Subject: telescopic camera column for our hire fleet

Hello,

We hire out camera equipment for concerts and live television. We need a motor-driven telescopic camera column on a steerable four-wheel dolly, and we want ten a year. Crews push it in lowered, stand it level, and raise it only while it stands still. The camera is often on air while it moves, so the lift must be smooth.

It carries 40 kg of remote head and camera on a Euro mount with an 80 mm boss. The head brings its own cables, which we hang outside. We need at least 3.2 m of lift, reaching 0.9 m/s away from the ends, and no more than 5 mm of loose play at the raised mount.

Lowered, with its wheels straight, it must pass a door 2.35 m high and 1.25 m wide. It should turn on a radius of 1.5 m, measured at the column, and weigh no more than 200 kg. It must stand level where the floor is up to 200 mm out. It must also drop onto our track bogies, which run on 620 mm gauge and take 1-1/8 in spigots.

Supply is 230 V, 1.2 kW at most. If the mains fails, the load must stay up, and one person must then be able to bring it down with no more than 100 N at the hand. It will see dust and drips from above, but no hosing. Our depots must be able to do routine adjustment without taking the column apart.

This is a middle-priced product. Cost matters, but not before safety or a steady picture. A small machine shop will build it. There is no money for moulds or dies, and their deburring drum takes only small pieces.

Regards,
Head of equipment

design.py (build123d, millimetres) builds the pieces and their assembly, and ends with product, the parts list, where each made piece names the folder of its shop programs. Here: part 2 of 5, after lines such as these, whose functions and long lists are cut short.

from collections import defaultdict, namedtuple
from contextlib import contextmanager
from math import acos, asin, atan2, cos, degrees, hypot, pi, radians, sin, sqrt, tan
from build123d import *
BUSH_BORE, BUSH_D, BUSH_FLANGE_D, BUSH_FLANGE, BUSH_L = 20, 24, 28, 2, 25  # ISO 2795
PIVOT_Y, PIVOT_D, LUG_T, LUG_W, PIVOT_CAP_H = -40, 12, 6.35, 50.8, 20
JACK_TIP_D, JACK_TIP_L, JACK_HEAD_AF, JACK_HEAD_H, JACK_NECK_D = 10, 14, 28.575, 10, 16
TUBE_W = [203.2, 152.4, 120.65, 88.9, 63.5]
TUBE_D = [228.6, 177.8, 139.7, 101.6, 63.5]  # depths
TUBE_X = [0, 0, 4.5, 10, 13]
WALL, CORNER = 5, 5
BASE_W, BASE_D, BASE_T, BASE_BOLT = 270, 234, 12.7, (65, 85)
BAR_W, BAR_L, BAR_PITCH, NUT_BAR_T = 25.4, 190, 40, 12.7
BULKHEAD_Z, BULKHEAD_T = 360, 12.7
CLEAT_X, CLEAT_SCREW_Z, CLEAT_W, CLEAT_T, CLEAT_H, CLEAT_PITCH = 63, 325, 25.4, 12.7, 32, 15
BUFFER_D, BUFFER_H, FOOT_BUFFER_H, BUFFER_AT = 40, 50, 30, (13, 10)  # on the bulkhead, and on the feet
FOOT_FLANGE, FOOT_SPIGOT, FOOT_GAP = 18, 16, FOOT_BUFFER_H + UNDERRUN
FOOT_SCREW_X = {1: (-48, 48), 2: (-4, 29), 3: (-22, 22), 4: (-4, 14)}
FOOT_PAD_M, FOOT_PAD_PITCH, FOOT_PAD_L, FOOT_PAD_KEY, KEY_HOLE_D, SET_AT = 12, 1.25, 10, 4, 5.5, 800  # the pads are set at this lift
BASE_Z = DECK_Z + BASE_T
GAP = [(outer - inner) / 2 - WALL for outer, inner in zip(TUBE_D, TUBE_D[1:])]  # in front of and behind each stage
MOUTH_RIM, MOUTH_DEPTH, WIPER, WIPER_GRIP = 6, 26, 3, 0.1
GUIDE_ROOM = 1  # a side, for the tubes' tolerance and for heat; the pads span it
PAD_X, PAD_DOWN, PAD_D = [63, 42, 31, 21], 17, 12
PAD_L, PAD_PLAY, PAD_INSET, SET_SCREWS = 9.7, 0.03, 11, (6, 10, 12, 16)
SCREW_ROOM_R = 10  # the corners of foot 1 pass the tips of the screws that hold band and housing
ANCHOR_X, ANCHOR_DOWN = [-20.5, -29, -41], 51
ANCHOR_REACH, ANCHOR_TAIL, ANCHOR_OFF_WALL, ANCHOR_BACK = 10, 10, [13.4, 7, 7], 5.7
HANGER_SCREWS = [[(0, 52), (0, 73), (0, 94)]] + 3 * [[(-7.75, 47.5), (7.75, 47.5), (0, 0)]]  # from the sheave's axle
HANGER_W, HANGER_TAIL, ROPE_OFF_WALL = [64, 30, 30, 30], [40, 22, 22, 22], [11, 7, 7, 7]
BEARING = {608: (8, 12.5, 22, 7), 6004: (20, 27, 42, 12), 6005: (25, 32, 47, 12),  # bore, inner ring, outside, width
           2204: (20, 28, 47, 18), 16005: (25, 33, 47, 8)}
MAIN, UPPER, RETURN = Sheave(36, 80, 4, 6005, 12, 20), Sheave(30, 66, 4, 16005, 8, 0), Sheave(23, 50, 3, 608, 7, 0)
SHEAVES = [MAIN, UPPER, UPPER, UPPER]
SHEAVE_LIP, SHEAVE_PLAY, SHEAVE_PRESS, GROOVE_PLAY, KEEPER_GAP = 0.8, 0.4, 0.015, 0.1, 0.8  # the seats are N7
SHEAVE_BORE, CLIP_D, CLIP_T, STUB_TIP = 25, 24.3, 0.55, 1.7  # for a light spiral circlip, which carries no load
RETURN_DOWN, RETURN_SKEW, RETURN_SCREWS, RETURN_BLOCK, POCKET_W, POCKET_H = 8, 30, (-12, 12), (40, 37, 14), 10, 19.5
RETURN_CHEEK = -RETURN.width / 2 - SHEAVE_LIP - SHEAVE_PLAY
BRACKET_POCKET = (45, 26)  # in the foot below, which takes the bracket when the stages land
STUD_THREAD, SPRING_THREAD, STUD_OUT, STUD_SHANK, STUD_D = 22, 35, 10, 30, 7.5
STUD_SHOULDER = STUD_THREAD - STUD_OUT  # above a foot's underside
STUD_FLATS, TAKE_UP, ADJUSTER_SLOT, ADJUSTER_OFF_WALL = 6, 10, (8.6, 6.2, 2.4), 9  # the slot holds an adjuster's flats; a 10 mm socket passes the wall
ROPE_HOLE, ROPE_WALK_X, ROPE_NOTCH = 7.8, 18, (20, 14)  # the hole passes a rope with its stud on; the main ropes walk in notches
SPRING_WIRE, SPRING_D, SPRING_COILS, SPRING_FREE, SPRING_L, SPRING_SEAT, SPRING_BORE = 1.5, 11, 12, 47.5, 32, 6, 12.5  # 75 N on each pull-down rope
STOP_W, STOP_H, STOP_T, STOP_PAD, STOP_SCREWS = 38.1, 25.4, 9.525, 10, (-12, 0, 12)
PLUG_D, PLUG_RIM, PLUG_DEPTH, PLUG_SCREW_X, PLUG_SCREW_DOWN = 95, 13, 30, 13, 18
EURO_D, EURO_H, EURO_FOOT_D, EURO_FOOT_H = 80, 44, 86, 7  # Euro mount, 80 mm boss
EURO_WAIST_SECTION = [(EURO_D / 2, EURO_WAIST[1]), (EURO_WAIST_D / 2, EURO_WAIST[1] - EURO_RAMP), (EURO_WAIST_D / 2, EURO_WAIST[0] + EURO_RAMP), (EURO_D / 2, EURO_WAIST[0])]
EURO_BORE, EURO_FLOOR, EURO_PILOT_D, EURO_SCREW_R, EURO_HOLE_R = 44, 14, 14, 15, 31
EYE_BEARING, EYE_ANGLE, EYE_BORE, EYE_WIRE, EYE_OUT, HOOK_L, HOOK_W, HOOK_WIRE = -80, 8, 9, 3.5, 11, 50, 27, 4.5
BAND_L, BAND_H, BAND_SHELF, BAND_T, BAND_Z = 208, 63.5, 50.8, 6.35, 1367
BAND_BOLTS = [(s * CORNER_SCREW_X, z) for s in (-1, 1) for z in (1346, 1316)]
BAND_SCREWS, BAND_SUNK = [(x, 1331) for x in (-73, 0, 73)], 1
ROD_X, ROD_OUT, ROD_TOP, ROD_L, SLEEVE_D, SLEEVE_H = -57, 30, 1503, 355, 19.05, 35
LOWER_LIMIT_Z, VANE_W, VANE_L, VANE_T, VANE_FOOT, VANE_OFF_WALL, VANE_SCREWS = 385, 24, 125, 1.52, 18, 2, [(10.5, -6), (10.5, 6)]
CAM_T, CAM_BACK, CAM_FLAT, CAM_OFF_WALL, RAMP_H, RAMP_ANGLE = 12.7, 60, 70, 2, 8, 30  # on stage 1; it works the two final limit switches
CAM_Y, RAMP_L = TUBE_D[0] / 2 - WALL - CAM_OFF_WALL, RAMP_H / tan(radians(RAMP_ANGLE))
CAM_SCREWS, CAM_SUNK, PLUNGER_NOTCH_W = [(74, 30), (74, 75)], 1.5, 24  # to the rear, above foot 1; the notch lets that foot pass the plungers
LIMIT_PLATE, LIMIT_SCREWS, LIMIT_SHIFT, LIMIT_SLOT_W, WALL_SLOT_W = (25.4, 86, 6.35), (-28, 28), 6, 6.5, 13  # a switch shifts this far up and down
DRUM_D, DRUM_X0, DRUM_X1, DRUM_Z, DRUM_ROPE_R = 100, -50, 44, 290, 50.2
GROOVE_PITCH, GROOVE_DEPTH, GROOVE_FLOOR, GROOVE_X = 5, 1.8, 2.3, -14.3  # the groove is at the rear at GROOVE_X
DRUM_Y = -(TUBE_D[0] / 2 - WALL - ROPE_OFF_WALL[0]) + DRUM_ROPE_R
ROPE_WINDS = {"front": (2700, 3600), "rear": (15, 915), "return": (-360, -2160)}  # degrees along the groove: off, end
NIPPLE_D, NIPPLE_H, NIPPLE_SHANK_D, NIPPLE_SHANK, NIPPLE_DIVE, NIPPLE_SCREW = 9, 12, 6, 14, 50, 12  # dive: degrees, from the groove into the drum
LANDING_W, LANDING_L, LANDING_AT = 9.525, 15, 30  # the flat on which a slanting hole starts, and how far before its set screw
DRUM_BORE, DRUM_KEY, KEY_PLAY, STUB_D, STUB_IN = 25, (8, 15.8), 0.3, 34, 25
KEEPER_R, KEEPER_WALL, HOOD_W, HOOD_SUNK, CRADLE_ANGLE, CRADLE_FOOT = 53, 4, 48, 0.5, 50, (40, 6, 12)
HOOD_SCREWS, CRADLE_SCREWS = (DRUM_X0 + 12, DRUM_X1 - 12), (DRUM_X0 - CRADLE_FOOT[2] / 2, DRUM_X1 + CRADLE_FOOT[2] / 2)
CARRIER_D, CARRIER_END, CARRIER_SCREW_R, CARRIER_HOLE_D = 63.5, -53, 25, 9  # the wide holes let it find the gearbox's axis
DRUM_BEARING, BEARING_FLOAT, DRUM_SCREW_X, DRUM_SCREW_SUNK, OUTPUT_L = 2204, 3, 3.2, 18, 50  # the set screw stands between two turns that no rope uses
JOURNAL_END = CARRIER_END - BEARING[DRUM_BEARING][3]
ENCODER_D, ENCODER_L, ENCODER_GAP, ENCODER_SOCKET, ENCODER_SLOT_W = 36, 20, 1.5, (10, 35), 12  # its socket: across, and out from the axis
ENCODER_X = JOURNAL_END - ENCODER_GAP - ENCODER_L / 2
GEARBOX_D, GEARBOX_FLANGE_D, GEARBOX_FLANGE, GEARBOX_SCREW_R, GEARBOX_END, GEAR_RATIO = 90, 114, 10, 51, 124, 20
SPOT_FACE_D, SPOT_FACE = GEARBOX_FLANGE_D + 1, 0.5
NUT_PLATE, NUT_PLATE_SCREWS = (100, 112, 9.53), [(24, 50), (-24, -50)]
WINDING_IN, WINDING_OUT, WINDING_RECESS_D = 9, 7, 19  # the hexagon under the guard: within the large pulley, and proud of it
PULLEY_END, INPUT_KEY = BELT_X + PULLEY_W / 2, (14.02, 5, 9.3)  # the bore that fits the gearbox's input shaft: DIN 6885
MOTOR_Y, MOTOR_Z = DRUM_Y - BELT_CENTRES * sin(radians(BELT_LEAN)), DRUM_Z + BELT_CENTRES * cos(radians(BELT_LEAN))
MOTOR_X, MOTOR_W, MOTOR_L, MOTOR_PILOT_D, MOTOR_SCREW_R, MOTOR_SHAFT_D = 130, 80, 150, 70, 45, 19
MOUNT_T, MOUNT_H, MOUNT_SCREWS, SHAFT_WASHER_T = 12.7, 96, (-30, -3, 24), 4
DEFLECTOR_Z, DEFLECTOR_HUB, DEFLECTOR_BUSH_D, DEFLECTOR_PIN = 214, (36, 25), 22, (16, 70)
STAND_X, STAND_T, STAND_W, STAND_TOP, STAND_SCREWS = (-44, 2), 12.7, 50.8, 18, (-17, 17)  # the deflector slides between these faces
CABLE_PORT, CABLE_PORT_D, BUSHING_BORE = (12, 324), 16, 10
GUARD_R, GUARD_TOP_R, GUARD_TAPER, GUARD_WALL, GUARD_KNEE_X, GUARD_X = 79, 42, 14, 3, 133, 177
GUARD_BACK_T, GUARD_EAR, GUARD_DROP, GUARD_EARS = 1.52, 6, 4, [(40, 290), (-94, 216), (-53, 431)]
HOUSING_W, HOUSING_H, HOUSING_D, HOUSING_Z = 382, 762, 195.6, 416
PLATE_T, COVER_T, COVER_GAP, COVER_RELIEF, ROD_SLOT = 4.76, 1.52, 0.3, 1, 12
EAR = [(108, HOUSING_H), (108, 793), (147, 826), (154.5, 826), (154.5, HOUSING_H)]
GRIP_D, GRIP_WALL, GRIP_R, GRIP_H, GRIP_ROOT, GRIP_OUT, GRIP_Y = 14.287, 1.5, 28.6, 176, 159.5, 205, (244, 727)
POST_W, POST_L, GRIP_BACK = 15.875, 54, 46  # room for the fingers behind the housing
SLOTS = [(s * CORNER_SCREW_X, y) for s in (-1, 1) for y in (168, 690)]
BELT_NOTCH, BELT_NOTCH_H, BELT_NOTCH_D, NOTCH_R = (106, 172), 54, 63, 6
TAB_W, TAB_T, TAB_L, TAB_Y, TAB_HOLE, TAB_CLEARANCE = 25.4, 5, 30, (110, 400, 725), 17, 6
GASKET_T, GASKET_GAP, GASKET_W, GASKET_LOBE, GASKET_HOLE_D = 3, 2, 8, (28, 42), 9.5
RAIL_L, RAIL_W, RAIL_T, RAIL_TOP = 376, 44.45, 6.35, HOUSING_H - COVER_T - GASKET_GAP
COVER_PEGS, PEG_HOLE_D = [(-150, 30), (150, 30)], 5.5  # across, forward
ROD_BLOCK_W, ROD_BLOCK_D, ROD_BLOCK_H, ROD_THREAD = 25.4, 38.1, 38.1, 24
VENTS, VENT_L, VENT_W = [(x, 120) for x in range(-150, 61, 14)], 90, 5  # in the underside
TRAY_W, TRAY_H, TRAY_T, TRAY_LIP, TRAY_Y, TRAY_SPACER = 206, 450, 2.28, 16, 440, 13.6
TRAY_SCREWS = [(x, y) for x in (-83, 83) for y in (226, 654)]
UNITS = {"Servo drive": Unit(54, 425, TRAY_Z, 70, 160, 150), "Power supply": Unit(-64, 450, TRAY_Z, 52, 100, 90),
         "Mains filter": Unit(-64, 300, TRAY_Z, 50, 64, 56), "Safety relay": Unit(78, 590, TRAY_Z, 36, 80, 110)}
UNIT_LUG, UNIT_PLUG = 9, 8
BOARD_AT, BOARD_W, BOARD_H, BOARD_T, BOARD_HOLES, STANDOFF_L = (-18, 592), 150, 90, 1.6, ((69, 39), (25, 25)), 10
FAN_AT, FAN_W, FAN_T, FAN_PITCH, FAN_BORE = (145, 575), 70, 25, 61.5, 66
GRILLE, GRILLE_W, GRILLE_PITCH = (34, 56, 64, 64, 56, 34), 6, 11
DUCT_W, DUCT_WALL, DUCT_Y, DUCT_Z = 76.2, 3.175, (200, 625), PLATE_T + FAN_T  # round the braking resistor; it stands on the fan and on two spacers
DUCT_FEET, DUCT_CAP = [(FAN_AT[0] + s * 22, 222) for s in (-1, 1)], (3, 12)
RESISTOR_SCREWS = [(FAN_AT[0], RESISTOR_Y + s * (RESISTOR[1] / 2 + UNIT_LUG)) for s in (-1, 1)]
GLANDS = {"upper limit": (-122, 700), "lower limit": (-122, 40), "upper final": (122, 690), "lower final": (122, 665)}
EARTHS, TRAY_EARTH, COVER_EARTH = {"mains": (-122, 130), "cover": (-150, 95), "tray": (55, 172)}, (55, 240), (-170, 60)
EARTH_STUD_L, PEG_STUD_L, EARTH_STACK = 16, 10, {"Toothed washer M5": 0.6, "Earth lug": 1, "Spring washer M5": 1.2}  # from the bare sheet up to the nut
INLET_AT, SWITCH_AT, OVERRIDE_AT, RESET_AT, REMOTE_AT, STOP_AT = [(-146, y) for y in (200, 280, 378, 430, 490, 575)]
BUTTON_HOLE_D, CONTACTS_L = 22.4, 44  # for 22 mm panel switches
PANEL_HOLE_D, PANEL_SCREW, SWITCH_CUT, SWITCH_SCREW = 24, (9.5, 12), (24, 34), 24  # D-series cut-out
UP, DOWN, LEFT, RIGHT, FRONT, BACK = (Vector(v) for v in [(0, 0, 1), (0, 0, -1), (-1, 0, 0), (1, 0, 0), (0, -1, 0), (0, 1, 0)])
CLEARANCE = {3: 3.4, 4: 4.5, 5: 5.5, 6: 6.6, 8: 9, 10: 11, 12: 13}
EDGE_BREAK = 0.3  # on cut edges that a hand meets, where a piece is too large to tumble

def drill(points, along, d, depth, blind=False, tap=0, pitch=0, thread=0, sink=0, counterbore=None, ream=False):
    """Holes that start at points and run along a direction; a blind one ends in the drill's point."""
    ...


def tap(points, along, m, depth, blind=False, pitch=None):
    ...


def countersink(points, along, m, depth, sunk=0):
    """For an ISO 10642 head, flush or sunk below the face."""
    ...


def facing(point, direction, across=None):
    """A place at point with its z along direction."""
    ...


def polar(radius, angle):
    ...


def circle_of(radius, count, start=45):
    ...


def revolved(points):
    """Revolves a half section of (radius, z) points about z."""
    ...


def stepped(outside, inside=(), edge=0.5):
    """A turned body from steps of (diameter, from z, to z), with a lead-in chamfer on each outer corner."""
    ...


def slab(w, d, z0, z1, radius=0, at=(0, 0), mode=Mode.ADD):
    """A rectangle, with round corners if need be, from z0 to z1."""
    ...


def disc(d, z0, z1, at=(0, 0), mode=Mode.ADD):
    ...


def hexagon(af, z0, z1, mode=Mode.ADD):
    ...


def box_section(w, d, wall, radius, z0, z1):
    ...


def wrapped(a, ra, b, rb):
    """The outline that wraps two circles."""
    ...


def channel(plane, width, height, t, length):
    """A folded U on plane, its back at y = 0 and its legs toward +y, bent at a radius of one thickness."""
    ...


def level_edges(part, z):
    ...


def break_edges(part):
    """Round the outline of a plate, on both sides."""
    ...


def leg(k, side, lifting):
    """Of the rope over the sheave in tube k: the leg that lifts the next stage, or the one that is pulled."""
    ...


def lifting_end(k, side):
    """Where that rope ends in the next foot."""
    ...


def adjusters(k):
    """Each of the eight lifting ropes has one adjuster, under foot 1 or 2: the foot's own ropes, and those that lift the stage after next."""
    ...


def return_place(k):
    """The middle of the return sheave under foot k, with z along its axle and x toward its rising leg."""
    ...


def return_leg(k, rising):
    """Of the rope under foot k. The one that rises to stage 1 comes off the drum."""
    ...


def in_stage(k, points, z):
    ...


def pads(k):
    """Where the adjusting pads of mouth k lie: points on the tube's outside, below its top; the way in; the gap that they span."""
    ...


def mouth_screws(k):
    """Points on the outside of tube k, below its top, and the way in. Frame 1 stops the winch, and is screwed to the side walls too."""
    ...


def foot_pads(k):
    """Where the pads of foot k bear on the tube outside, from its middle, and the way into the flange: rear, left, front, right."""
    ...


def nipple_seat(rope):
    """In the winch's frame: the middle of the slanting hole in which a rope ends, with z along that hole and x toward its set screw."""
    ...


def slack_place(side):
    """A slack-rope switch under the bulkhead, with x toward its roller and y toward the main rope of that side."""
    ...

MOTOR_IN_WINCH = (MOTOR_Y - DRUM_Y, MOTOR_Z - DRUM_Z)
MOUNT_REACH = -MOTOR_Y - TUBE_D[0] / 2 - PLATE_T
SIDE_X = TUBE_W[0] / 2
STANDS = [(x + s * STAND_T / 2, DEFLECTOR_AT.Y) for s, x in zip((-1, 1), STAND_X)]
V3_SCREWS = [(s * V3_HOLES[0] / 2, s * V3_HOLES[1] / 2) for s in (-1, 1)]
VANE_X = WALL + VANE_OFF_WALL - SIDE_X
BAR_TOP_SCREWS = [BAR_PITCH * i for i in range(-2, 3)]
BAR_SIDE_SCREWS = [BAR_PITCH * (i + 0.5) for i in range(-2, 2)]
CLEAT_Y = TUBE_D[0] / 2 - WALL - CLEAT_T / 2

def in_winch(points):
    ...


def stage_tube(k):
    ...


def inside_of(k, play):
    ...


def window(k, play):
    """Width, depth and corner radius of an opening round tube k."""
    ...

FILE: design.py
def mouth_frame(k):
    """Lines the mouth of tube k; its origin is on the tube's top. Pads hold the next tube against its rear and right sides."""
    with BuildPart() as frame:
        x, (w, d) = TUBE_X[k + 1] - TUBE_X[k], inside_of(k, 0.1)  # the spigot is milled to the measured tube
        slab(w, d, -MOUTH_DEPTH, 0, 2)
        chamfer(level_edges(frame, -MOUTH_DEPTH), 0.8)
        slab(TUBE_W[k], TUBE_D[k], 0, MOUTH_RIM, CORNER)
        shift, (across, deep, _) = (PAD_PLAY - GUIDE_ROOM) / 2, window(k + 1, (GUIDE_ROOM + PAD_PLAY) / 2)
        slab(across, deep, -MOUTH_DEPTH, MOUTH_RIM, CORNER, (x + shift, shift), Mode.SUBTRACT)
        across, deep, radius = window(k + 1, WIPER)
        slab(across, deep, (MOUTH_RIM - WIPER) / 2, (MOUTH_RIM + WIPER) / 2, radius, (x, 0), Mode.SUBTRACT)
        for points, inward in mouth_screws(k):
            tap([p + inward * (WALL + 0.1) for p in points], inward, 5, GAP[k])
        for points, inward, gap in pads(k):
            drill([p + inward * (WALL + 0.1) for p in points], inward, PAD_D, gap + 3)
    return frame.part


def wiper(k):
    with BuildPart() as felt:
        for play, mode in ((WIPER, Mode.ADD), (-WIPER_GRIP, Mode.SUBTRACT)):
            w, d, radius = window(k, play)
            slab(w, d, 0, WIPER, radius, mode=mode)
    return felt.part


def flange_outline(k):
    with BuildSketch() as outline:
        with Locations((TUBE_X[k - 1] - TUBE_X[k], 0)):
            RectangleRounded(*inside_of(k - 1, GUIDE_ROOM), 3 if k > 1 else SCREW_ROOM_R)
    return outline.face()


def foot_pockets(k):
    """Outline and depth of each recess under foot k: for its return sheave, for the main ropes, which walk along the drum, and for the final limits' plungers."""
    with BuildSketch() as notches:
        edge = inside_of(0, GUIDE_ROOM)[1] / 2
        with Locations(*[(side * ROPE_WALK_X, -side * edge) for side in (1, -1)]):
            RectangleRounded(ROPE_NOTCH[0], 2 * ROPE_NOTCH[1], 4)
        with Locations((TUBE_W[1] / 2, CAM_Y - RAMP_H)):
            RectangleRounded(PLUNGER_NOTCH_W, 2 * RAMP_H, 4, align=Align.MIN)
    with BuildSketch() as slot:
        length = 2 * RETURN.r + 12  # it runs out at the flange's edge
        with Locations(Pos(*in_stage(k, [return_leg(k, True)], 0)[0]) * Rot(0, 0, 90 - RETURN_SKEW) * Pos(-length / 2, 0)):
            SlotCenterToCenter(length, POCKET_W)
    return [(slot.face(), POCKET_H)] + [(face, FOOT_FLANGE) for face in notches.faces() if k == 1]


def adjuster_slots(k):
    """Under foot k; each keeps an adjuster from turning with its nut."""
    with BuildSketch() as slots:
        with Locations(*in_stage(k, adjusters(k), 0)):
            RectangleRounded(*ADJUSTER_SLOT)
    return slots.faces()


def bracket_pocket(k):
    """In the top of foot k, under the next foot's return bracket."""
    middle = (return_place(k + 1) * Pos(0, 0, (RETURN_CHEEK - RETURN_BLOCK[2] + RETURN.width / 2) / 2)).position
    with BuildSketch(Plane.XY.offset(FOOT_FLANGE + FOOT_SPIGOT)) as pocket:
        with Locations((middle.X - TUBE_X[k], middle.Y)):
            RectangleRounded(*BRACKET_POCKET, 4, rotation=90 - RETURN_SKEW)
    return pocket.sketch.face()


def foot(k):
    """Closes stage k below and carries its lower guide pads. Its own ropes end in it, and the lifting ropes of the stage after next."""
    with BuildPart() as block:
        top, (w, d) = FOOT_FLANGE + FOOT_SPIGOT, inside_of(k, 0.15)  # the spigot is milled to the measured tube
        extrude(flange_outline(k), FOOT_FLANGE, dir=UP)
        slab(w, d, FOOT_FLANGE, top, 2)
        chamfer(level_edges(block, top), 0.8)
        drill(in_stage(k, [return_leg(k - 1, True)], top), DOWN, ROPE_HOLE, top, counterbore=(SPRING_BORE, top - SPRING_SEAT))
        if k > 1:
            drill(in_stage(k, [leg(k - 1, side, False) for side in (1, -1)], 0), UP, ROPE_HOLE, FOOT_FLANGE)
        if k < 4:
            drill(in_stage(k, [leg(k, side, False) for side in (1, -1)] + [return_leg(k, True)], top), DOWN, ROPE_HOLE, top)
            tap(in_stage(k, [BUFFER_AT], top), DOWN, 8, top)
            screws = [(return_place(k) * Pos(x, 0, RETURN_CHEEK - RETURN_BLOCK[2] / 2)).position for x in RETURN_SCREWS]
            tap(in_stage(k, [(p.X, p.Y) for p in screws], 0), UP, 5, 11, blind=True)
            for outline, depth in foot_pockets(k):
                extrude(outline, depth, dir=UP, mode=Mode.SUBTRACT)
        if k < 3:
            drill(in_stage(k, [leg(k + 1, side, False) for side in (1, -1)], top), DOWN, ROPE_HOLE, FOOT_SPIGOT, blind=True)
            extrude(adjuster_slots(k), FOOT_FLANGE, dir=UP, mode=Mode.SUBTRACT)
            extrude(bracket_pocket(k), FOOT_SPIGOT, dir=DOWN, mode=Mode.SUBTRACT)
        else:
            drill(in_stage(k, [lifting_end(k - 1, side) for side in (1, -1)], FOOT_FLANGE), DOWN, CLEARANCE[6], FOOT_FLANGE,
                  counterbore=(ROPE_HOLE, FOOT_FLANGE - STUD_SHOULDER))
        if k == 1:
            tap([(VANE_X + x, y, 0) for x, y in VANE_SCREWS], UP, 4, FOOT_FLANGE)
        for side in (1, -1):
            tap([(x, -side * d / 2, FOOT_FLANGE + FOOT_SPIGOT / 2) for x in FOOT_SCREW_X[k]], BACK * side, 5, 13.5, blind=True)
        for points, inward in pad_holes(k):
            tap(points, inward, FOOT_PAD_M, FOOT_PAD_L + GUIDE_ROOM, blind=True, pitch=FOOT_PAD_PITCH)
    return block.part


def pad_holes(k):
    """Where the pads' threads begin on the flange of foot k, and the way in."""
    return [([p + inward * GUIDE_ROOM + RIGHT * (TUBE_X[k - 1] - TUBE_X[k]) for p in points], inward) for points, inward in foot_pads(k)]


def make_stage_1_tube():
    return stage_tube(1)


def make_stage_2_tube():
    return stage_tube(2)


def make_stage_3_tube():
    return stage_tube(3)


def make_stage_4_tube():
    return stage_tube(4)


def make_mouth_frame_1():
    return mouth_frame(0)


def make_mouth_frame_2():
    return mouth_frame(1)


def make_mouth_frame_3():
    return mouth_frame(2)


def make_mouth_frame_4():
    return mouth_frame(3)


def make_wiper_1():
    return wiper(1)


def make_wiper_2():
    return wiper(2)


def make_wiper_3():
    return wiper(3)


def make_wiper_4():
    return wiper(4)


def make_foot_1():
    return foot(1)


def make_foot_2():
    return foot(2)


def make_foot_3():
    return foot(3)


def make_foot_4():
    return foot(4)


def make_guide_pad():
    with BuildPart() as pad:
        stepped([(PAD_D - 0.2, 0, PAD_L)])
    return pad.part


def make_foot_pad():
    """A threaded plug that a key screws out of a foot's flange until its face, at z = 0, meets the tube."""
    with BuildPart() as pad:
        stepped([(FOOT_PAD_M, -FOOT_PAD_L, 0)], [(FOOT_PAD_KEY, -FOOT_PAD_L, 0)], 0.3)
        hexagon(FOOT_PAD_KEY + 0.05, -FOOT_PAD_L, 0, Mode.SUBTRACT)
    return pad.part


def make_limit_vane():
    """Hangs from foot 1 and covers a limit sensor near each end of the stroke; x runs down it, z along its foot."""
    with BuildPart() as vane:
        channel(Plane.XZ.shift_origin((VANE_L, 0, 0)), 2 * VANE_L, VANE_FOOT, VANE_T, VANE_W)
        slab(VANE_L, VANE_W, 0, VANE_FOOT, at=(VANE_L / 2, 0), mode=Mode.INTERSECT)
        drill([(0, y, z) for z, y in VANE_SCREWS], RIGHT, CLEARANCE[4], VANE_T)
    return vane.part


def make_limit_cam():
    """Stands on foot 1 against the stage's right wall; x runs to the rear, y up. Its flat holds a final limit open as far as the stage can go."""
    with BuildPart() as cam:
        top, root = CAM_FLAT + 2 * RAMP_L, CAM_Y - RAMP_H
        with BuildSketch():
            Polygon((CAM_BACK, 0), (root, 0), (CAM_Y, RAMP_L), (CAM_Y, top - RAMP_L), (root, top), (CAM_BACK, top), align=None)
        extrude(amount=CAM_T)
        countersink([(*p, CAM_T) for p in CAM_SCREWS], DOWN, 5, CAM_T, CAM_SUNK)
    return cam.part


def make_limit_plate():
    """Carries a final limit switch: its slots set the height at which the switch opens, and its thread the depth."""
    with BuildPart() as plate:
        w, h, t = LIMIT_PLATE
        with BuildSketch():
            RectangleRounded(w, h, 4)
            with Locations(*[(0, y) for y in LIMIT_SCREWS]):
                SlotCenterToCenter(2 * LIMIT_SHIFT, LIMIT_SLOT_W, rotation=90, mode=Mode.SUBTRACT)
        extrude(amount=t)
        tap([(0, 0, t)], DOWN, 12, t, pitch=1)
    return plate.part


def hanger(k):
    """Lies on the inner wall of tube k (z = 0); its head stands just over the sheave and keeps the rope in."""
    with BuildPart() as block:
        width, tail, size = HANGER_W[k], HANGER_TAIL[k], SHEAVES[k]
        low, high = size.outside / 2 + KEEPER_GAP, max(y for _, y in HANGER_SCREWS[k]) + 9.5
        seat, clip = (ROPE_OFF_WALL[k] + s * size.width / 2 for s in (-1, 1))
        cheek, top = seat - SHEAVE_LIP - SHEAVE_PLAY, clip + STUB_TIP
        slab(width, high + tail, 0, cheek, 4, (0, (high - tail) / 2))
        slab(width, high - low, cheek, top, 4, (0, (high + low) / 2))
        stepped([(SHEAVE_BORE + 3, cheek, seat), (SHEAVE_BORE, seat, clip), (CLIP_D, clip, clip + CLIP_T + 0.1), (SHEAVE_BORE, clip + CLIP_T + 0.1, top)], edge=0)
        tap([(x, y, top) for x, y in HANGER_SCREWS[k]], DOWN, 5, top)
    return block.part


def make_sheave_hanger():
    return hanger(1)


def make_main_hanger():
    return hanger(0)


def rope_groove(size):
    """Round at the root, in the middle of a sheave."""
    root, depth = size.rope / 2 + GROOVE_PLAY, size.outside - size.r
    with BuildSketch(Plane.XZ) as section:
        add(wrapped((size.r, 0), root, (size.r + depth, 0), root + depth * sin(radians(size.flare))))
    revolve(section.sketch, Axis.Z, mode=Mode.SUBTRACT)


def sheave(size):
    """Its lip runs between the bearing's outer ring and the cheek behind it, so it can walk off neither way."""
    with BuildPart() as wheel:
        half, seat = size.width / 2, BEARING[size.bearing][2]
        stepped([(size.outside, -half - SHEAVE_LIP, half)], [(seat - 3.5, -half - SHEAVE_LIP, -half), (seat - SHEAVE_PRESS, -half, half)], 0.3)
        rope_groove(size)
    return wheel.part


def make_main_sheave():
    return sheave(MAIN)


def make_lifting_sheave():
    return sheave(UPPER)


def make_return_sheave():
    return sheave(RETURN)


def make_return_bracket():
    """Its origin is the middle of its sheave; its cradle lies close under the rim and keeps the rope in."""
    with BuildPart() as bracket:
        length, height, thick = RETURN_BLOCK
        floor, half = RETURN_DOWN - height, RETURN.width / 2
        slab(length, height, RETURN_CHEEK - thick, RETURN_CHEEK, 2, (0, floor + height / 2))
        with BuildSketch(Plane.XY.offset(RETURN_CHEEK)):
            with Locations((0, floor)):
                RectangleRounded(length, height / 3, 2, align=(Align.CENTER, Align.MIN))
            Circle(RETURN.outside / 2 + KEEPER_GAP, mode=Mode.SUBTRACT)
        extrude(amount=half - RETURN_CHEEK)
        disc(12, RETURN_CHEEK, -half)
        tap([(0, 0, -half)], DOWN, 8, thick - half - RETURN_CHEEK)
        countersink([(x, floor, RETURN_CHEEK - thick / 2) for x in RETURN_SCREWS], BACK, 5, height)
    return bracket.part


def anchor(k):
    """Holds a pull-down rope in tube k; its top bears under the mouth frame, which keeps it from turning."""
    with BuildPart() as block:
        top, thick = ANCHOR_DOWN - MOUTH_DEPTH, ANCHOR_OFF_WALL[k] + ANCHOR_BACK
        slab(ANCHOR_REACH + 16, top + ANCHOR_TAIL, 0, thick, 2, (1 - ANCHOR_REACH / 2, (top - ANCHOR_TAIL) / 2))
        tap([(0, 0, thick)], DOWN, 6, thick)
        tap([(-ANCHOR_REACH, -ANCHOR_TAIL, ANCHOR_OFF_WALL[k])], BACK, 6, STUD_THREAD + 2, blind=True)
    return block.part


def make_rope_anchor():
    return anchor(1)


def make_main_anchor():
    return anchor(0)


def make_rope_spring():
    """Keeps a pull-down rope taut while the lifting ropes stretch and bed in."""
    return plain_ring(SPRING_D - 2 * SPRING_WIRE, SPRING_D, SPRING_L)


def make_stop_block():
    with BuildPart() as block:
        slab(STOP_W, STOP_H, 0, STOP_T)
        countersink([(x, 0, STOP_T) for x in STOP_SCREWS], DOWN, 4, STOP_T)
    return block.part


def make_stop_pad():
    with BuildPart() as pad:
        slab(STOP_W, STOP_PAD, 0, 8, 1)
    return pad.part


def make_top_plug():
    """Its origin is on the top of stage 4."""
    with BuildPart() as plug:
        w, d = inside_of(4, 0.15)
        slab(w, d, -PLUG_DEPTH, 0, 2)
        chamfer(level_edges(plug, -PLUG_DEPTH), 0.8)
        disc(PLUG_D, 0, PLUG_RIM)
        drill([(0, 0, PLUG_RIM)], DOWN, EURO_PILOT_D, PLUG_RIM + PLUG_DEPTH, ream=True)
        tap([(*p, PLUG_RIM) for p in circle_of(EURO_SCREW_R, 4)], DOWN, 6, 16, blind=True)
        for side in (1, -1):
            tap([(s * PLUG_SCREW_X, -side * d / 2, -PLUG_SCREW_DOWN) for s in (-1, 1)], BACK * side, 5, 13, blind=True)
        tap([(*polar(PLUG_D / 2, EYE_BEARING), PLUG_RIM / 2)], -Vector(polar(1, EYE_BEARING)), 5, 12, blind=True)
    return plug.part


def make_head_mount():
    with BuildPart() as mount:
        top = EURO_FOOT_H + EURO_H
        stepped([(EURO_PILOT_D - 0.03, -4, 0), (EURO_FOOT_D, 0, EURO_FOOT_H), (EURO_D - 0.05, EURO_FOOT_H, top)], [(0, -4, EURO_FLOOR), (EURO_BORE, EURO_FLOOR, top)], 1)
        with BuildSketch(Plane.XZ):  # the waist, on which the head's clamp screw bears
            Polygon(*EURO_WAIST_SECTION, align=None)
        revolve(axis=Axis.Z, mode=Mode.SUBTRACT)
        drill([(*p, 0) for p in circle_of(EURO_SCREW_R, 4)], UP, CLEARANCE[6], EURO_FLOOR)
        tap([(*p, top) for p in circle_of(EURO_HOLE_R, 4)], DOWN, 9.525, 16, blind=True, pitch=25.4 / 16)  # 3/8-16 UNC
    return mount.part


def make_base_plate():
    with BuildPart() as base:
        slab(BASE_W, BASE_D, 0, BASE_T, 4)
        break_edges(base)
        tap([(s * (SIDE_X + BAR_W / 2), y, BASE_T) for s in (-1, 1) for y in BAR_TOP_SCREWS], DOWN, 8, BASE_T)
        tap([(i * BASE_BOLT[0], j * BASE_BOLT[1], BASE_T) for i in (-1, 1) for j in (-1, 1)], DOWN, 10, BASE_T)
        countersink([(x, y + dy, 0) for x, y in STANDS for dy in STAND_SCREWS], UP, 6, BASE_T)
        tap([(x, DRUM_Y, BASE_T) for x in CRADLE_SCREWS], DOWN, 5, BASE_T)
    return base.part


def make_foot_bar():
    """Along z; +x is away from the tube, +y up."""
    with BuildPart() as bar:
        slab(BAR_W, BAR_W, -BAR_L / 2, BAR_L / 2)
        drill([(0, BAR_W / 2, z) for z in BAR_TOP_SCREWS], FRONT, CLEARANCE[8], BAR_W)
        drill([(BAR_W / 2, 0, z) for z in BAR_SIDE_SCREWS], LEFT, CLEARANCE[8], BAR_W)
    return bar.part


def make_nut_bar():
    with BuildPart() as bar:
        slab(NUT_BAR_T, 19.05, -2 * BAR_PITCH, 2 * BAR_PITCH)
        tap([(NUT_BAR_T / 2, 0, z) for z in BAR_SIDE_SCREWS], LEFT, 8, NUT_BAR_T)
    return bar.part


def make_bulkhead():
    """The floor over the winch: stage 1 lands on it, and the ropes of stage 2 are anchored in it."""
    with BuildPart() as plate:
        w, d = inside_of(0, 0.4)
        slab(w, d, 0, BULKHEAD_T, 3)
        for side in (1, -1):
            slab(36, 36, 0, BULKHEAD_T, 4, (side * ROPE_WALK_X, -side * d / 2), Mode.SUBTRACT)
            tap([Vector(*tuple((slack_place(side) * Pos(*p)).position)[:2], BULKHEAD_T) for p in V3_SCREWS], DOWN, 3, BULKHEAD_T)
        slab(14, VANE_W + 8, 0, BULKHEAD_T, 3, (-w / 2, 0), Mode.SUBTRACT)
        slab(30, 14, 0, BULKHEAD_T, 6, (return_leg(0, True)[0] - 7, return_leg(0, True)[1]), Mode.SUBTRACT)
        drill([(i * CLEAT_X + s * CLEAT_PITCH / 2, j * CLEAT_Y, BULKHEAD_T) for i in (-1, 1) for j in (-1, 1) for s in (-1, 1)], DOWN, CLEARANCE[5], BULKHEAD_T)
        drill([(*leg(1, side, False), BULKHEAD_T) for side in (1, -1)], DOWN, CLEARANCE[6], BULKHEAD_T)
        tap([(x, DRUM_Y, BULKHEAD_T) for x in HOOD_SCREWS], DOWN, 4, BULKHEAD_T)
        tap([(*BUFFER_AT, BULKHEAD_T)], DOWN, 8, BULKHEAD_T)
    return plate.part


def make_bulkhead_cleat():
    """Its origin is the middle of its top."""
    with BuildPart() as cleat:
        slab(CLEAT_W, CLEAT_T, -CLEAT_H, 0)
        tap([(0, -CLEAT_T / 2, CLEAT_SCREW_Z - BULKHEAD_Z + BULKHEAD_T)], BACK, 6, CLEAT_T)
        tap([(s * CLEAT_PITCH / 2, 0, 0) for s in (-1, 1)], DOWN, 5, 14, blind=True)
    return cleat.part


def make_hanger_band():
    """An angle along z, its corner at the origin: x is forward along the shelf, y down the tube."""
    with BuildPart() as band:
        with BuildSketch():
            Rectangle(BAND_SHELF, BAND_T, align=Align.MIN)
            Rectangle(BAND_T, BAND_H, align=Align.MIN)
        extrude(amount=BAND_L / 2, both=True)
        drill([(BAND_T, BAND_Z - z, x) for x, z in BAND_BOLTS], LEFT, CLEARANCE[5], BAND_T)
        countersink([(BAND_T, BAND_Z - z, x) for x, z in BAND_SCREWS], LEFT, 4, BAND_T, BAND_SUNK)
        drill([(ROD_OUT, 0, ROD_X)], BACK, CLEARANCE[10], BAND_T)
    return band.part


def make_rod_sleeve():
    with BuildPart() as sleeve:
        stepped([(SLEEVE_D, 0, SLEEVE_H)], [(10.5, 0, SLEEVE_H)])
    return sleeve.part


# ---- Winch; z is x of the product

def landing(seat):
    """The floor of a notch in the drum, square to a rope's slanting hole and open to the outside."""
    with BuildSketch(Plane(seat).offset(-LANDING_AT)) as floor:
        with Locations((LANDING_L / 2, 0)):
            SlotCenterToCenter(LANDING_L, LANDING_W)
    return floor.sketch.face()

def make_drum():
    with BuildPart() as drum:
        step = DRUM_X0 + STUB_IN
        stepped([(DRUM_D, DRUM_X0, DRUM_X1)], [(STUB_D, DRUM_X0, step), (DRUM_BORE + 0.02, step, DRUM_X1)], 0.8)
        slab(DRUM_KEY[1], DRUM_KEY[0], step, DRUM_X1, at=(DRUM_KEY[1] / 2, 0), mode=Mode.SUBTRACT)
        floor, rim = DRUM_D / 2 - GROOVE_DEPTH, DRUM_D / 2 + 0.2
        mouth = GROOVE_FLOOR / 2 + (rim - floor) * tan(radians(30))
        section = Face(Wire.make_polygon([(floor, 0, -GROOVE_FLOOR / 2), (rim, 0, -mouth), (rim, 0, mouth), (floor, 0, GROOVE_FLOOR / 2)]))
        turn = Solid.sweep(section, Wire([Edge.make_helix(GROOVE_PITCH, GROOVE_PITCH, floor)]), is_frenet=True)
        for i in range(int((DRUM_X0 - GROOVE_X) / GROOVE_PITCH) - 1, int((DRUM_X1 - GROOVE_X) / GROOVE_PITCH) + 2):
            add(Pos(0, 0, GROOVE_X + i * GROOVE_PITCH) * turn, mode=Mode.SUBTRACT, clean=False)
        for seat in map(nipple_seat, ROPE_WINDS):  # each rope dives into a slanting hole, where a set screw stands in front of its nipple
            extrude(landing(seat), DRUM_D / 2 - LANDING_AT, dir=aim(seat, DOWN), mode=Mode.SUBTRACT)
            drill([(seat * Pos(0, 0, -LANDING_AT)).position], aim(seat), NIPPLE_D, LANDING_AT + NIPPLE_H + 4, blind=True)
            wall = DRUM_D / 2 - DRUM_ROPE_R * cos(radians(NIPPLE_DIVE))
            tap([(seat * Pos(wall, 0, 0)).position], aim(seat, LEFT), 6, wall - NIPPLE_SHANK_D / 2)
        drill([(DRUM_D / 2, 0, DRUM_SCREW_X)], LEFT, CLEARANCE[6], DRUM_SCREW_SUNK, blind=True)  # a set screw on the key holds the drum against the gearbox's shoulder
        tap([(DRUM_D / 2 - DRUM_SCREW_SUNK, 0, DRUM_SCREW_X)], LEFT, 6, DRUM_D / 2 - DRUM_SCREW_SUNK - DRUM_KEY[1])
    return drum.part


def make_drum_journal():
    with BuildPart() as journal:
        stepped([(20.01, JOURNAL_END, CARRIER_END), (25, CARRIER_END, DRUM_X0), (STUB_D + 0.06, DRUM_X0, DRUM_X0 + STUB_IN)])
        drill([(0, 0, JOURNAL_END)], UP, 6.1, 3, blind=True)
    return journal.part


def encoder_slot():
    """Under the carrier, and open to its outer end: the encoder's socket slides in along it."""
    with BuildSketch(Plane.XZ.offset(CARRIER_D / 2)) as slot:
        with Locations((0, WALL - SIDE_X)):
            SlotCenterToCenter(2 * (ENCODER_X + 1 + SIDE_X - WALL), ENCODER_SLOT_W, rotation=90)
    return slot.sketch.face()


def make_bearing_carrier():
    """A sleeve inside the left wall. The drum's self-aligning bearing slides in its H7 seat, so the tube's width and squareness put no load on the shaft."""
    with BuildPart() as carrier:
        wall, floor = WALL - SIDE_X, JOURNAL_END - BEARING_FLOAT
        stepped([(CARRIER_D, wall, CARRIER_END)], [(ENCODER_D + 0.1, wall, floor), (BEARING[DRUM_BEARING][2] + 0.02, floor, CARRIER_END)])
        extrude(encoder_slot(), CARRIER_D / 2, dir=BACK, mode=Mode.SUBTRACT)
        tap([(*p, wall) for p in circle_of(CARRIER_SCREW_R, 4)], UP, 6, 14, blind=True)
        tap([(CARRIER_D / 2, 0, ENCODER_X)], LEFT, 5, (CARRIER_D - ENCODER_D) / 2 + 0.5)
    return carrier.part


def make_drum_hood():
    """Lies between the drum and the bulkhead, and keeps slack turns in their groove."""
    with BuildPart() as hood:
        top = BULKHEAD_Z - BULKHEAD_T - DRUM_Z
        slab(HOOD_W, top, DRUM_X0, DRUM_X1, at=(0, top / 2))
        disc(2 * KEEPER_R, DRUM_X0, DRUM_X1, mode=Mode.SUBTRACT)
        countersink([(0, KEEPER_R - HOOD_SUNK, z) for z in HOOD_SCREWS], BACK, 4, KEEPER_WALL + 1, 2 * HOOD_SUNK)
    return hood.part


def make_drum_cradle():
    """Stands on the base plate, and does the same under the drum."""
    with BuildPart() as cradle:
        floor, (width, thick, ear) = BASE_Z - DRUM_Z, CRADLE_FOOT
        with BuildSketch(Plane.XY.offset(DRUM_X0)):
            SlotArc(Edge.make_three_point_arc(*[polar(KEEPER_R + KEEPER_WALL / 2, a - 90) for a in (-CRADLE_ANGLE, 0, CRADLE_ANGLE)]), KEEPER_WALL)
            with Locations((0, floor)):
                Rectangle(thick, -floor - KEEPER_R - KEEPER_WALL / 2, align=(Align.CENTER, Align.MIN))
        extrude(amount=DRUM_X1 - DRUM_X0)
        slab(width, thick, DRUM_X0 - ear, DRUM_X1 + ear, at=(0, floor + thick / 2))
        drill([(0, floor + thick, z) for z in CRADLE_SCREWS], FRONT, CLEARANCE[5], thick)
    return cradle.part


def make_deflector_sheave():
    """Turns the rear rope toward the drum, and slides along its pin after it. The base plate, close under its rim, keeps the rope in."""
    with BuildPart() as wheel:
        hub, end, half = DEFLECTOR_HUB[0], DEFLECTOR_HUB[1] / 2, MAIN.width / 2
        stepped([(hub, -end, -half), (MAIN.outside, -half, half), (hub, half, end)], [(DEFLECTOR_BUSH_D - 0.01, -end, end)])
        rope_groove(MAIN)
    return wheel.part


def make_deflector_stand():
    """Screwed to the base plate; a set screw holds the pin in it."""
    with BuildPart() as stand:
        axle = DEFLECTOR_Z - BASE_Z
        slab(STAND_T, STAND_W, 0, axle + STAND_TOP)
        drill([(STAND_T / 2, 0, axle)], LEFT, DEFLECTOR_PIN[0], STAND_T, ream=True)
        tap([(0, 0, axle + STAND_TOP)], DOWN, 5, STAND_TOP - DEFLECTOR_PIN[0] / 2 + 1)
        tap([(0, y, 0) for y in STAND_SCREWS], UP, 6, 15, blind=True)
    return stand.part


def make_nut_plate():
    """Inside the fixed tube: the gearbox's screws clamp the wall against it."""
    with BuildPart() as plate:
        w, h, t = NUT_PLATE
        slab(w, h, 0, t, 10)
        disc(GEARBOX_D + 0.6, 0, t, mode=Mode.SUBTRACT)
        tap([(*p, t) for p in circle_of(GEARBOX_SCREW_R, 4)], DOWN, 6, t)
        tap([(*p, t) for p in NUT_PLATE_SCREWS], DOWN, 4, t)
    return plate.part


def make_motor_mount():
    with BuildPart() as mount:
        with BuildSketch() as outline:
            with Locations(((MOUNT_REACH - MOUNT_H / 2) / 2, 0)):
                Rectangle(MOUNT_REACH + MOUNT_H / 2, MOUNT_H)
            fillet(outline.vertices().group_by(Axis.X)[0], 12)
            Circle(MOTOR_PILOT_D / 2 + 0.02, mode=Mode.SUBTRACT)
        extrude(amount=MOUNT_T)
        tap([(*p, MOUNT_T) for p in circle_of(MOTOR_SCREW_R, 4)], DOWN, 5, MOUNT_T)
        tap([(MOUNT_REACH, y, MOUNT_T / 2) for y in MOUNT_SCREWS], LEFT, 6, 18, blind=True)
    return mount.part


def make_winding_hexagon():
    """Keyed to the gearbox's input, and proud of its pulley: the brace winds the column by it, against the closed brake."""
    with BuildPart() as nut:
        height = WINDING_IN + WINDING_OUT
        hexagon(JACK_HEAD_AF, 0, height)
        drill([(0, 0, height)], DOWN, INPUT_KEY[0], height, counterbore=(WINDING_RECESS_D, WINDING_OUT), ream=True)
        slab(INPUT_KEY[2], INPUT_KEY[1], 0, height, at=(INPUT_KEY[2] / 2, 0), mode=Mode.SUBTRACT)
    return nut.part


def make_shaft_washer():
    with BuildPart() as washer:
        stepped([(25.4, 0, SHAFT_WASHER_T)], [(CLEARANCE[6], 0, SHAFT_WASHER_T)])
    return washer.part


def guard_outline(less=0):
    return wrapped((0, 0), GUARD_R - less, MOTOR_IN_WINCH, GUARD_TOP_R - less)


def guard_ears(z0, z1):
    for x, y in in_winch(GUARD_EARS):
        with BuildSketch(Plane.XY.offset(z0)) as ear:
            add(wrapped((x, y), 8, (0.8 * x, 0.8 * y), 13))
        extrude(ear.sketch, z1 - z0)


def clear_of_housing():
    (x, y), size = in_winch([(-TUBE_D[0] / 2 + COVER_GAP, HOUSING_Z - GUARD_DROP)])[0], 400
    slab(size, size, 0, size, at=(x - size / 2, y + size / 2), mode=Mode.SUBTRACT)


def make_guard_back():
    with BuildPart() as back:
        extrude(guard_outline(), GUARD_BACK_T, dir=UP)
        guard_ears(0, GUARD_BACK_T)
        clear_of_housing()
        disc(SPOT_FACE_D, 0, GUARD_BACK_T, mode=Mode.SUBTRACT)
        port = in_winch([CABLE_PORT])[0]
        extrude(wrapped(port, CABLE_PORT_D / 2 + 2.5, (0.7 * port[0], 0.7 * port[1]), CABLE_PORT_D / 2 + 3), GUARD_BACK_T, dir=UP, mode=Mode.SUBTRACT)
        drill([(*p, GUARD_BACK_T) for p in in_winch(GUARD_EARS)], DOWN, CLEARANCE[4], GUARD_BACK_T)
    return back.part


def make_belt_guard():
    with BuildPart() as guard:
        root = SIDE_X + GUARD_BACK_T
        guard_ears(root, root + GUARD_EAR)
        for wall, mode in ((0, Mode.ADD), (GUARD_WALL, Mode.SUBTRACT)):
            loft([Pos(0, 0, z) * guard_outline(wall + less) for z, less in ((root, 0), (GUARD_KNEE_X, 0), (GUARD_X - wall, GUARD_TAPER))], ruled=True, mode=mode)
        clear_of_housing()
        drill([(*p, root + GUARD_EAR) for p in in_winch(GUARD_EARS)], DOWN, CLEARANCE[4], GUARD_EAR)
    return guard.part


# ---- Drive housing

def make_back_plate():
    with BuildPart() as plate:
        with BuildSketch():
            Rectangle(HOUSING_W, HOUSING_H, align=(Align.CENTER, Align.MIN))
            Polygon(*EAR[::-1], align=None)
            Polygon(*[(-x, y) for x, y in EAR], align=None)
            with Locations((sum(BELT_NOTCH) / 2, 0)):
                RectangleRounded(BELT_NOTCH[1] - BELT_NOTCH[0], 2 * BELT_NOTCH_H, NOTCH_R, mode=Mode.SUBTRACT)
            with Locations(*SLOTS):
                SlotCenterToCenter(14, 6, rotation=90, mode=Mode.SUBTRACT)
            with Locations(FAN_AT):
                for i, length in enumerate(GRILLE):
                    with Locations((0, GRILLE_PITCH * (i - (len(GRILLE) - 1) / 2))):
                        SlotOverall(length, GRILLE_W, mode=Mode.SUBTRACT)
            with Locations(INLET_AT, REMOTE_AT):
                Circle(PANEL_HOLE_D / 2, mode=Mode.SUBTRACT)
            with Locations(SWITCH_AT):
                RectangleRounded(*SWITCH_CUT, 2, mode=Mode.SUBTRACT)
            with Locations(STOP_AT, RESET_AT, OVERRIDE_AT):
                Circle(BUTTON_HOLE_D / 2, mode=Mode.SUBTRACT)
        extrude(amount=PLATE_T)
        break_edges(plate)
        drill([(MOTOR_X + MOUNT_T / 2, MOTOR_Z - HOUSING_Z + y, PLATE_T) for y in MOUNT_SCREWS], DOWN, CLEARANCE[6], PLATE_T)
        drill([(*p, PLATE_T) for p in EARTHS.values()], DOWN, 5, PLATE_T)
        drill([(*p, PLATE_T) for p in fan_screws() + DUCT_FEET], DOWN, CLEARANCE[4], PLATE_T)
        tap([(*p, PLATE_T) for p in TRAY_SCREWS], DOWN, 4, PLATE_T)
        tap([(*p, PLATE_T) for p in panel_screws()], DOWN, 3, PLATE_T)
        tap([(*p, PLATE_T) for p in GLANDS.values()], DOWN, 12, PLATE_T, pitch=1.5)
    return plate.part


def fan_screws():
    return [(FAN_AT[0] + i * FAN_PITCH / 2, FAN_AT[1] + j * FAN_PITCH / 2) for i in (-1, 1) for j in (-1, 1)]


def panel_screws():
    sockets = [(x + s * PANEL_SCREW[0], y + s * PANEL_SCREW[1]) for x, y in (INLET_AT, REMOTE_AT) for s in (-1, 1)]
    return sockets + [(SWITCH_AT[0], SWITCH_AT[1] + s * SWITCH_SCREW) for s in (-1, 1)]


def make_resistor_duct():
    """Shields the housing from the braking resistor. Air enters at its lower end and leaves by the fan; z runs up it, and +y faces the back plate."""
    with BuildPart() as duct:
        box_section(DUCT_W, DUCT_W, DUCT_WALL, DUCT_WALL, *DUCT_Y)
        with Locations(facing((0, DUCT_W / 2, FAN_AT[1]), BACK)):
            Cylinder(FAN_BORE / 2, 2 * DUCT_WALL, mode=Mode.SUBTRACT)
        tap([(x - FAN_AT[0], DUCT_W / 2, y) for x, y in fan_screws() + DUCT_FEET], FRONT, 4, DUCT_WALL)
        drill([(x - FAN_AT[0], -DUCT_W / 2, y) for x, y in RESISTOR_SCREWS], BACK, CLEARANCE[4], DUCT_WALL)
    return duct.part


def make_loop_handle():
    with BuildPart() as handle:
        with BuildLine() as path:
            reach = GRIP_OUT - GRIP_ROOT
            FilletPolyline((0, -GRIP_H / 2), (reach, -GRIP_H / 2), (reach, GRIP_H / 2), (0, GRIP_H / 2), radius=GRIP_R)
        with BuildSketch(Plane(origin=(0, -GRIP_H / 2, 0), z_dir=RIGHT)):
            Circle(GRIP_D / 2)
            Circle(GRIP_D / 2 - GRIP_WALL, mode=Mode.SUBTRACT)
        sweep(path=path.line)
    return handle.part


def make_handle_post():
    with BuildPart() as post:
        slab(POST_W, POST_W, 0, POST_L)
    return post.part


def make_cover_tab():
    """An angle along z, its corner at the origin; the x leg is welded to the back plate."""
    with BuildPart() as tab:
        with BuildSketch():
            Rectangle(TAB_W, TAB_T, align=Align.MIN)
            Rectangle(TAB_T, TAB_W, align=Align.MIN)
        extrude(amount=TAB_L / 2, both=True)
        tap([(0, TAB_HOLE, 0)], RIGHT, 5, TAB_T)
    return tab.part


def make_rod_block():
    """Welded under the top rail; the rod ends in it, so no water follows the thread into the housing."""
    with BuildPart() as block:
        slab(ROD_BLOCK_W, ROD_BLOCK_H, 0, ROD_BLOCK_D)
        tap([(0, ROD_BLOCK_H / 2, ROD_OUT - PLATE_T)], FRONT, 10, ROD_THREAD, blind=True)
    return block.part


def make_top_rail():
    """A flat bar along z, welded across the back plate from below only, as the gasket lies on top: the cover hangs on it. x is forward, y up."""
    with BuildPart() as rail:
        middle = PLATE_T + RAIL_W / 2
        slab(RAIL_W, RAIL_T, -RAIL_L / 2, RAIL_L / 2)
        drill([(ROD_OUT - middle, RAIL_T / 2, -ROD_X)], FRONT, CLEARANCE[10], RAIL_T)
        drill([(z - middle, RAIL_T / 2, -x) for x, z in COVER_PEGS], FRONT, PEG_HOLE_D, RAIL_T)
    return rail.part


def make_cover_gasket():
    """Seals the cover's top edge and the slot round the rod; y is back toward the plate."""
    with BuildPart() as gasket:
        with BuildSketch():
            Rectangle(RAIL_L, GASKET_W, align=(Align.CENTER, Align.MAX))
            with Locations((ROD_X, 0)):
                RectangleRounded(*GASKET_LOBE, GASKET_W / 2, align=(Align.CENTER, Align.MAX))
            with Locations((ROD_X, PLATE_T - ROD_OUT)):
                Circle(GASKET_HOLE_D / 2, mode=Mode.SUBTRACT)
        extrude(amount=GASKET_T)
    return gasket.part


COVER_DEPTH = HOUSING_D - PLATE_T - COVER_GAP


def make_cover():
    """A pan folded from one blank; its origin is the middle of its face, and its walls run toward -z."""
    with BuildPart() as cover:
        bend, half_w, half_h = 2 * COVER_T, HOUSING_W / 2, HOUSING_H / 2
        channel(Plane(origin=(0, 0, 0), x_dir=RIGHT, z_dir=BACK), HOUSING_W, COVER_DEPTH, COVER_T, HOUSING_H - 2 * bend)
        channel(Plane(origin=(0, 0, 0), x_dir=BACK, z_dir=LEFT), HOUSING_H, COVER_DEPTH, COVER_T, HOUSING_W - 2 * bend)
        for s in (-1, 1):
            slab(COVER_T, HOUSING_H, -COVER_DEPTH, -bend - COVER_RELIEF, at=(s * (half_w - COVER_T / 2), 0))
            slab(HOUSING_W - 2 * (COVER_T + COVER_GAP), COVER_T, -COVER_DEPTH, -bend - COVER_RELIEF, at=(0, s * (half_h - COVER_T / 2)))
        with BuildSketch(Plane.XZ.offset(-half_h)):
            with Locations((ROD_X, -COVER_DEPTH)):
                SlotCenterToCenter(2 * (ROD_OUT - PLATE_T), ROD_SLOT, rotation=90)
        extrude(amount=COVER_T, mode=Mode.SUBTRACT)
        with BuildSketch(Plane.XZ.offset(half_h)):
            with Locations((sum(BELT_NOTCH) / 2, -COVER_DEPTH)):
                RectangleRounded(BELT_NOTCH[1] - BELT_NOTCH[0], 2 * BELT_NOTCH_D, NOTCH_R)
            with Locations(*[(x, z - HOUSING_D) for x, z in VENTS]):
                SlotOverall(VENT_L, VENT_W, rotation=90)
        extrude(amount=-COVER_T, mode=Mode.SUBTRACT)
        outside = [face for axis in (Axis.X, Axis.Y) for end in (0, -1) for face in cover.faces().group_by(axis)[end]]
        chamfer([edge for face in outside for edge in face.outer_wire().edges() if edge.center().Z < -2 * bend and edge.length > bend], EDGE_BREAK)
        for s in (-1, 1):
            drill([(s * half_w, y - half_h, PLATE_T + TAB_HOLE - HOUSING_D) for y in TAB_Y], LEFT * s, TAB_CLEARANCE, COVER_T)
        drill([(COVER_EARTH[0], -half_h, COVER_EARTH[1] - HOUSING_D)], BACK, 5, COVER_T)
        drill([(x, half_h, z - HOUSING_D) for x, z in COVER_PEGS], FRONT, 5, COVER_T)
    return cover.part


def unit_screws():
    return [(u.x, u.y + s * (u.h / 2 + UNIT_LUG)) for u in UNITS.values() for s in (-1, 1)]


def board_screws():
    return [(BOARD_AT[0] + i * x, BOARD_AT[1] + j * y) for x, y in BOARD_HOLES for i in (-1, 1) for j in (-1, 1)]


def make_tray():
    with BuildPart() as tray:
        channel(Plane.XZ, TRAY_W, TRAY_LIP, TRAY_T, TRAY_H)
        drill([(x, y - TRAY_Y, TRAY_T) for x, y in TRAY_SCREWS], DOWN, CLEARANCE[4], TRAY_T)
        drill([(TRAY_EARTH[0], TRAY_EARTH[1] - TRAY_Y, TRAY_T)], DOWN, 5, TRAY_T)
        drill([(x, y - TRAY_Y, TRAY_T) for x, y in board_screws()], DOWN, 4.2, TRAY_T)
        drill([(x, y - TRAY_Y, TRAY_T) for x, y in unit_screws()], DOWN, 5.4, TRAY_T)
    return tray.part


def make_tray_spacer():
    with BuildPart() as spacer:
        stepped([(12.7, 0, TRAY_SPACER)], [(CLEARANCE[4], 0, TRAY_SPACER)])
    return spacer.part


def make_controller_board():
    with BuildPart() as board:
        slab(BOARD_W, BOARD_H, 0, BOARD_T)
        drill([(x - BOARD_AT[0], y - BOARD_AT[1], BOARD_T) for x, y in board_screws()], DOWN, 3.2, BOARD_T)
    return board.part


# ---- Standard parts

def shank(m, length):
    lead = min(0.12 * m, 0.6)
    return [(m / 2, lead - length), (m / 2 - lead, -length), (0, -length)]


KEY = {3: 2.5, 4: 3, 5: 4, 6: 5, 8: 6}
SMALL_KEY = {3: 2, 4: 2.5, 5: 3, 6: 4, 8: 5}
SPANNER = {5: 8, 6: 10, 8: 13, 10: 16, 12: 18, 16: 24}


def make_cap_screw(m, length):
    with BuildPart() as screw:
        r = {3: 5.5, 4: 7, 5: 8.5, 6: 10, 8: 13}[m] / 2
        revolved([(0, m), (0.9 * r, m), (r, 0.9 * m), (r, 0), (m / 2, 0)] + shank(m, length))
        hexagon(KEY[m], 0.45 * m, m, Mode.SUBTRACT)
    return screw.part


def make_countersunk_screw(m, length):
    with BuildPart() as screw:
        revolved([(0, 0), (1.12 * m, 0), (m / 2, -0.62 * m)] + shank(m, length))
        hexagon(SMALL_KEY[m], -0.44 * m, 0, Mode.SUBTRACT)
    return screw.part


def make_button_screw(m, length):
    with BuildPart() as screw:
        r, h = {3: 5.7, 4: 7.6, 5: 9.5, 6: 10.5, 8: 14}[m] / 2, 0.55 * m
        revolved([(0, h), (0.4 * r, h), (0.7 * r, 0.75 * h), (0.9 * r, 0.4 * h), (r, 0.15 * h), (r, 0), (m / 2, 0)] + shank(m, length))
        hexagon(SMALL_KEY[m], 0.4 * h, h, Mode.SUBTRACT)
    return screw.part


def make_set_screw(m, length):
    with BuildPart() as screw:
        revolved([(0, 0), (m / 2, 0)] + shank(m, length))
        hexagon(m / 2, -0.39 * length, 0, Mode.SUBTRACT)
    return screw.part


def chamfered_hexagon(af, height):
    corner = af / sqrt(3)
    bevel = 0.8 * (corner - af / 2)
    revolved([(0, 0), (af / 2 - 0.01, 0), (corner + 0.01, bevel), (corner + 0.01, height - bevel), (af / 2 - 0.01, height), (0, height)])
    hexagon(af, 0, height, Mode.INTERSECT)


def make_bolt(m, length):
    with BuildPart() as bolt:
        chamfered_hexagon(SPANNER[m], {8: 5.3, 10: 6.4, 12: 7.5, 16: 10}[m])
        revolved([(0, 0), (m / 2, 0)] + shank(m, length))
    return bolt.part


NUT_H = {5: 4.7, 6: 5.2, 8: 6.8, 10: 8.4, 12: 10.8, 16: 14.8}


def make_nut(m, height=None, collar=0):
    with BuildPart() as nut:
        height = height or NUT_H[m]
        chamfered_hexagon(SPANNER[m], height)
        if collar:
            revolved([(0, height), (0.47 * SPANNER[m], height), (0.4 * SPANNER[m], height + collar), (0, height + collar)])
        disc(m, 0, height + collar, mode=Mode.SUBTRACT)
    return nut.part


def make_thin_nut(m):
    return make_nut(m, m / 2)


def make_lock_nut(m):
    return make_nut(m, collar=0.3 * m)


def make_flange_nut():
    with BuildPart() as nut:
        revolved([(3, 0), (7.1, 0), (7.1, 1.1), (4.8, 2), (4.8, 5.7), (4.2, 8), (3, 8)])
        hexagon(SPANNER[6], 0, 5.7)
        disc(6, 0, 8, mode=Mode.SUBTRACT)
    return nut.part


def make_wing_nut(m):
    with BuildPart() as nut:
        revolved([(0, 0), (m, 0), (0.8 * m, 1.3 * m), (0, 1.3 * m)])
        with BuildSketch(Plane.XZ):
            Polygon((0.7 * m, 0.4 * m), (1.9 * m, 1.2 * m), (2.5 * m, 2.3 * m), (1.7 * m, 2.6 * m), (0.7 * m, 1.3 * m), align=None)
            mirror(about=Plane.YZ)
        extrude(amount=0.2 * m, both=True)
        disc(m, 0, 3 * m, mode=Mode.SUBTRACT)
    return nut.part


def plain_ring(bore, outside, height):
    with BuildPart() as ring:
        disc(outside, 0, height)
        disc(bore, 0, height, mode=Mode.SUBTRACT)
    return ring.part


WASHER = {5: (5.3, 10, 1), 6: (6.4, 12, 1.6), 10: (10.5, 20, 2), 12: (13, 24, 2.5)}
HEAVY_WASHER = (6.4, 17, 3)  # DIN 7349


def make_washer(m):
    return plain_ring(*WASHER[m])


def make_inner_ring(size):
    bore, middle, _, width = BEARING[size]
    return plain_ring(bore, middle, width)


def make_outer_ring(size):
    _, middle, outside, width = BEARING[size]
    return plain_ring(middle + 0.3, outside, width)


def make_split_ring(bore, outside, height, gap):
    with BuildPart() as ring:
        add(plain_ring(bore, outside, height))
        slab(gap, outside, 0, height, at=(0, outside / 2), mode=Mode.SUBTRACT)
    return ring.part


def make_circlip():
    return make_split_ring(CLIP_D, 28.6, CLIP_T, 2)


def make_toothed_washer():
    with BuildPart() as washer:
        height = EARTH_STACK["Toothed washer M5"]
        add(plain_ring(*WASHER[5][:2], height))
        with PolarLocations(WASHER[5][1] / 2, 10):
            Box(2.4, 0.8, 2 * height, mode=Mode.SUBTRACT)
    return washer.part


def make_tension_rod():
    with BuildPart() as rod:
        revolved([(0, 0), (5, 0)] + shank(10, ROD_L))
    return rod.part


def make_dowel(d, length):
    with BuildPart() as dowel:
        stepped([(d, 0, length)])
    return dowel.part


def make_clinch_stud(length):
    with BuildPart() as stud:
        revolved([(0, 0), (2.5, 0), (2.5, length - 0.6), (1.9, length), (0, length)])
    return stud.part


def make_standoff():
    return plain_ring(3, 4.2, STANDOFF_L)


def make_clinch_nut():
    with BuildPart() as nut:
        stepped([(5.4, -0.9, 0), (7.9, 0, 2)], [(4, -0.9, 2)], 0)
    return nut.part


def make_magnet():
    with BuildPart() as magnet:
        stepped([(6, 0, 3)], edge=0.2)
    return magnet.part


def make_kingpin_bush():
    with BuildPart() as bush:
        stepped([(BUSH_D + 0.05, BUSH_FLANGE - BUSH_L, 0), (BUSH_FLANGE_D, 0, BUSH_FLANGE)], [(BUSH_BORE, BUSH_FLANGE - BUSH_L, BUSH_FLANGE)])
    return bush.part


def make_tiller_bush():
    return plain_ring(PIVOT_D, PIVOT_D + 4.04, 25)


def make_deflector_bush():
    return plain_ring(DEFLECTOR_PIN[0] + 0.05, DEFLECTOR_BUSH_D + 0.05, DEFLECTOR_HUB[1])
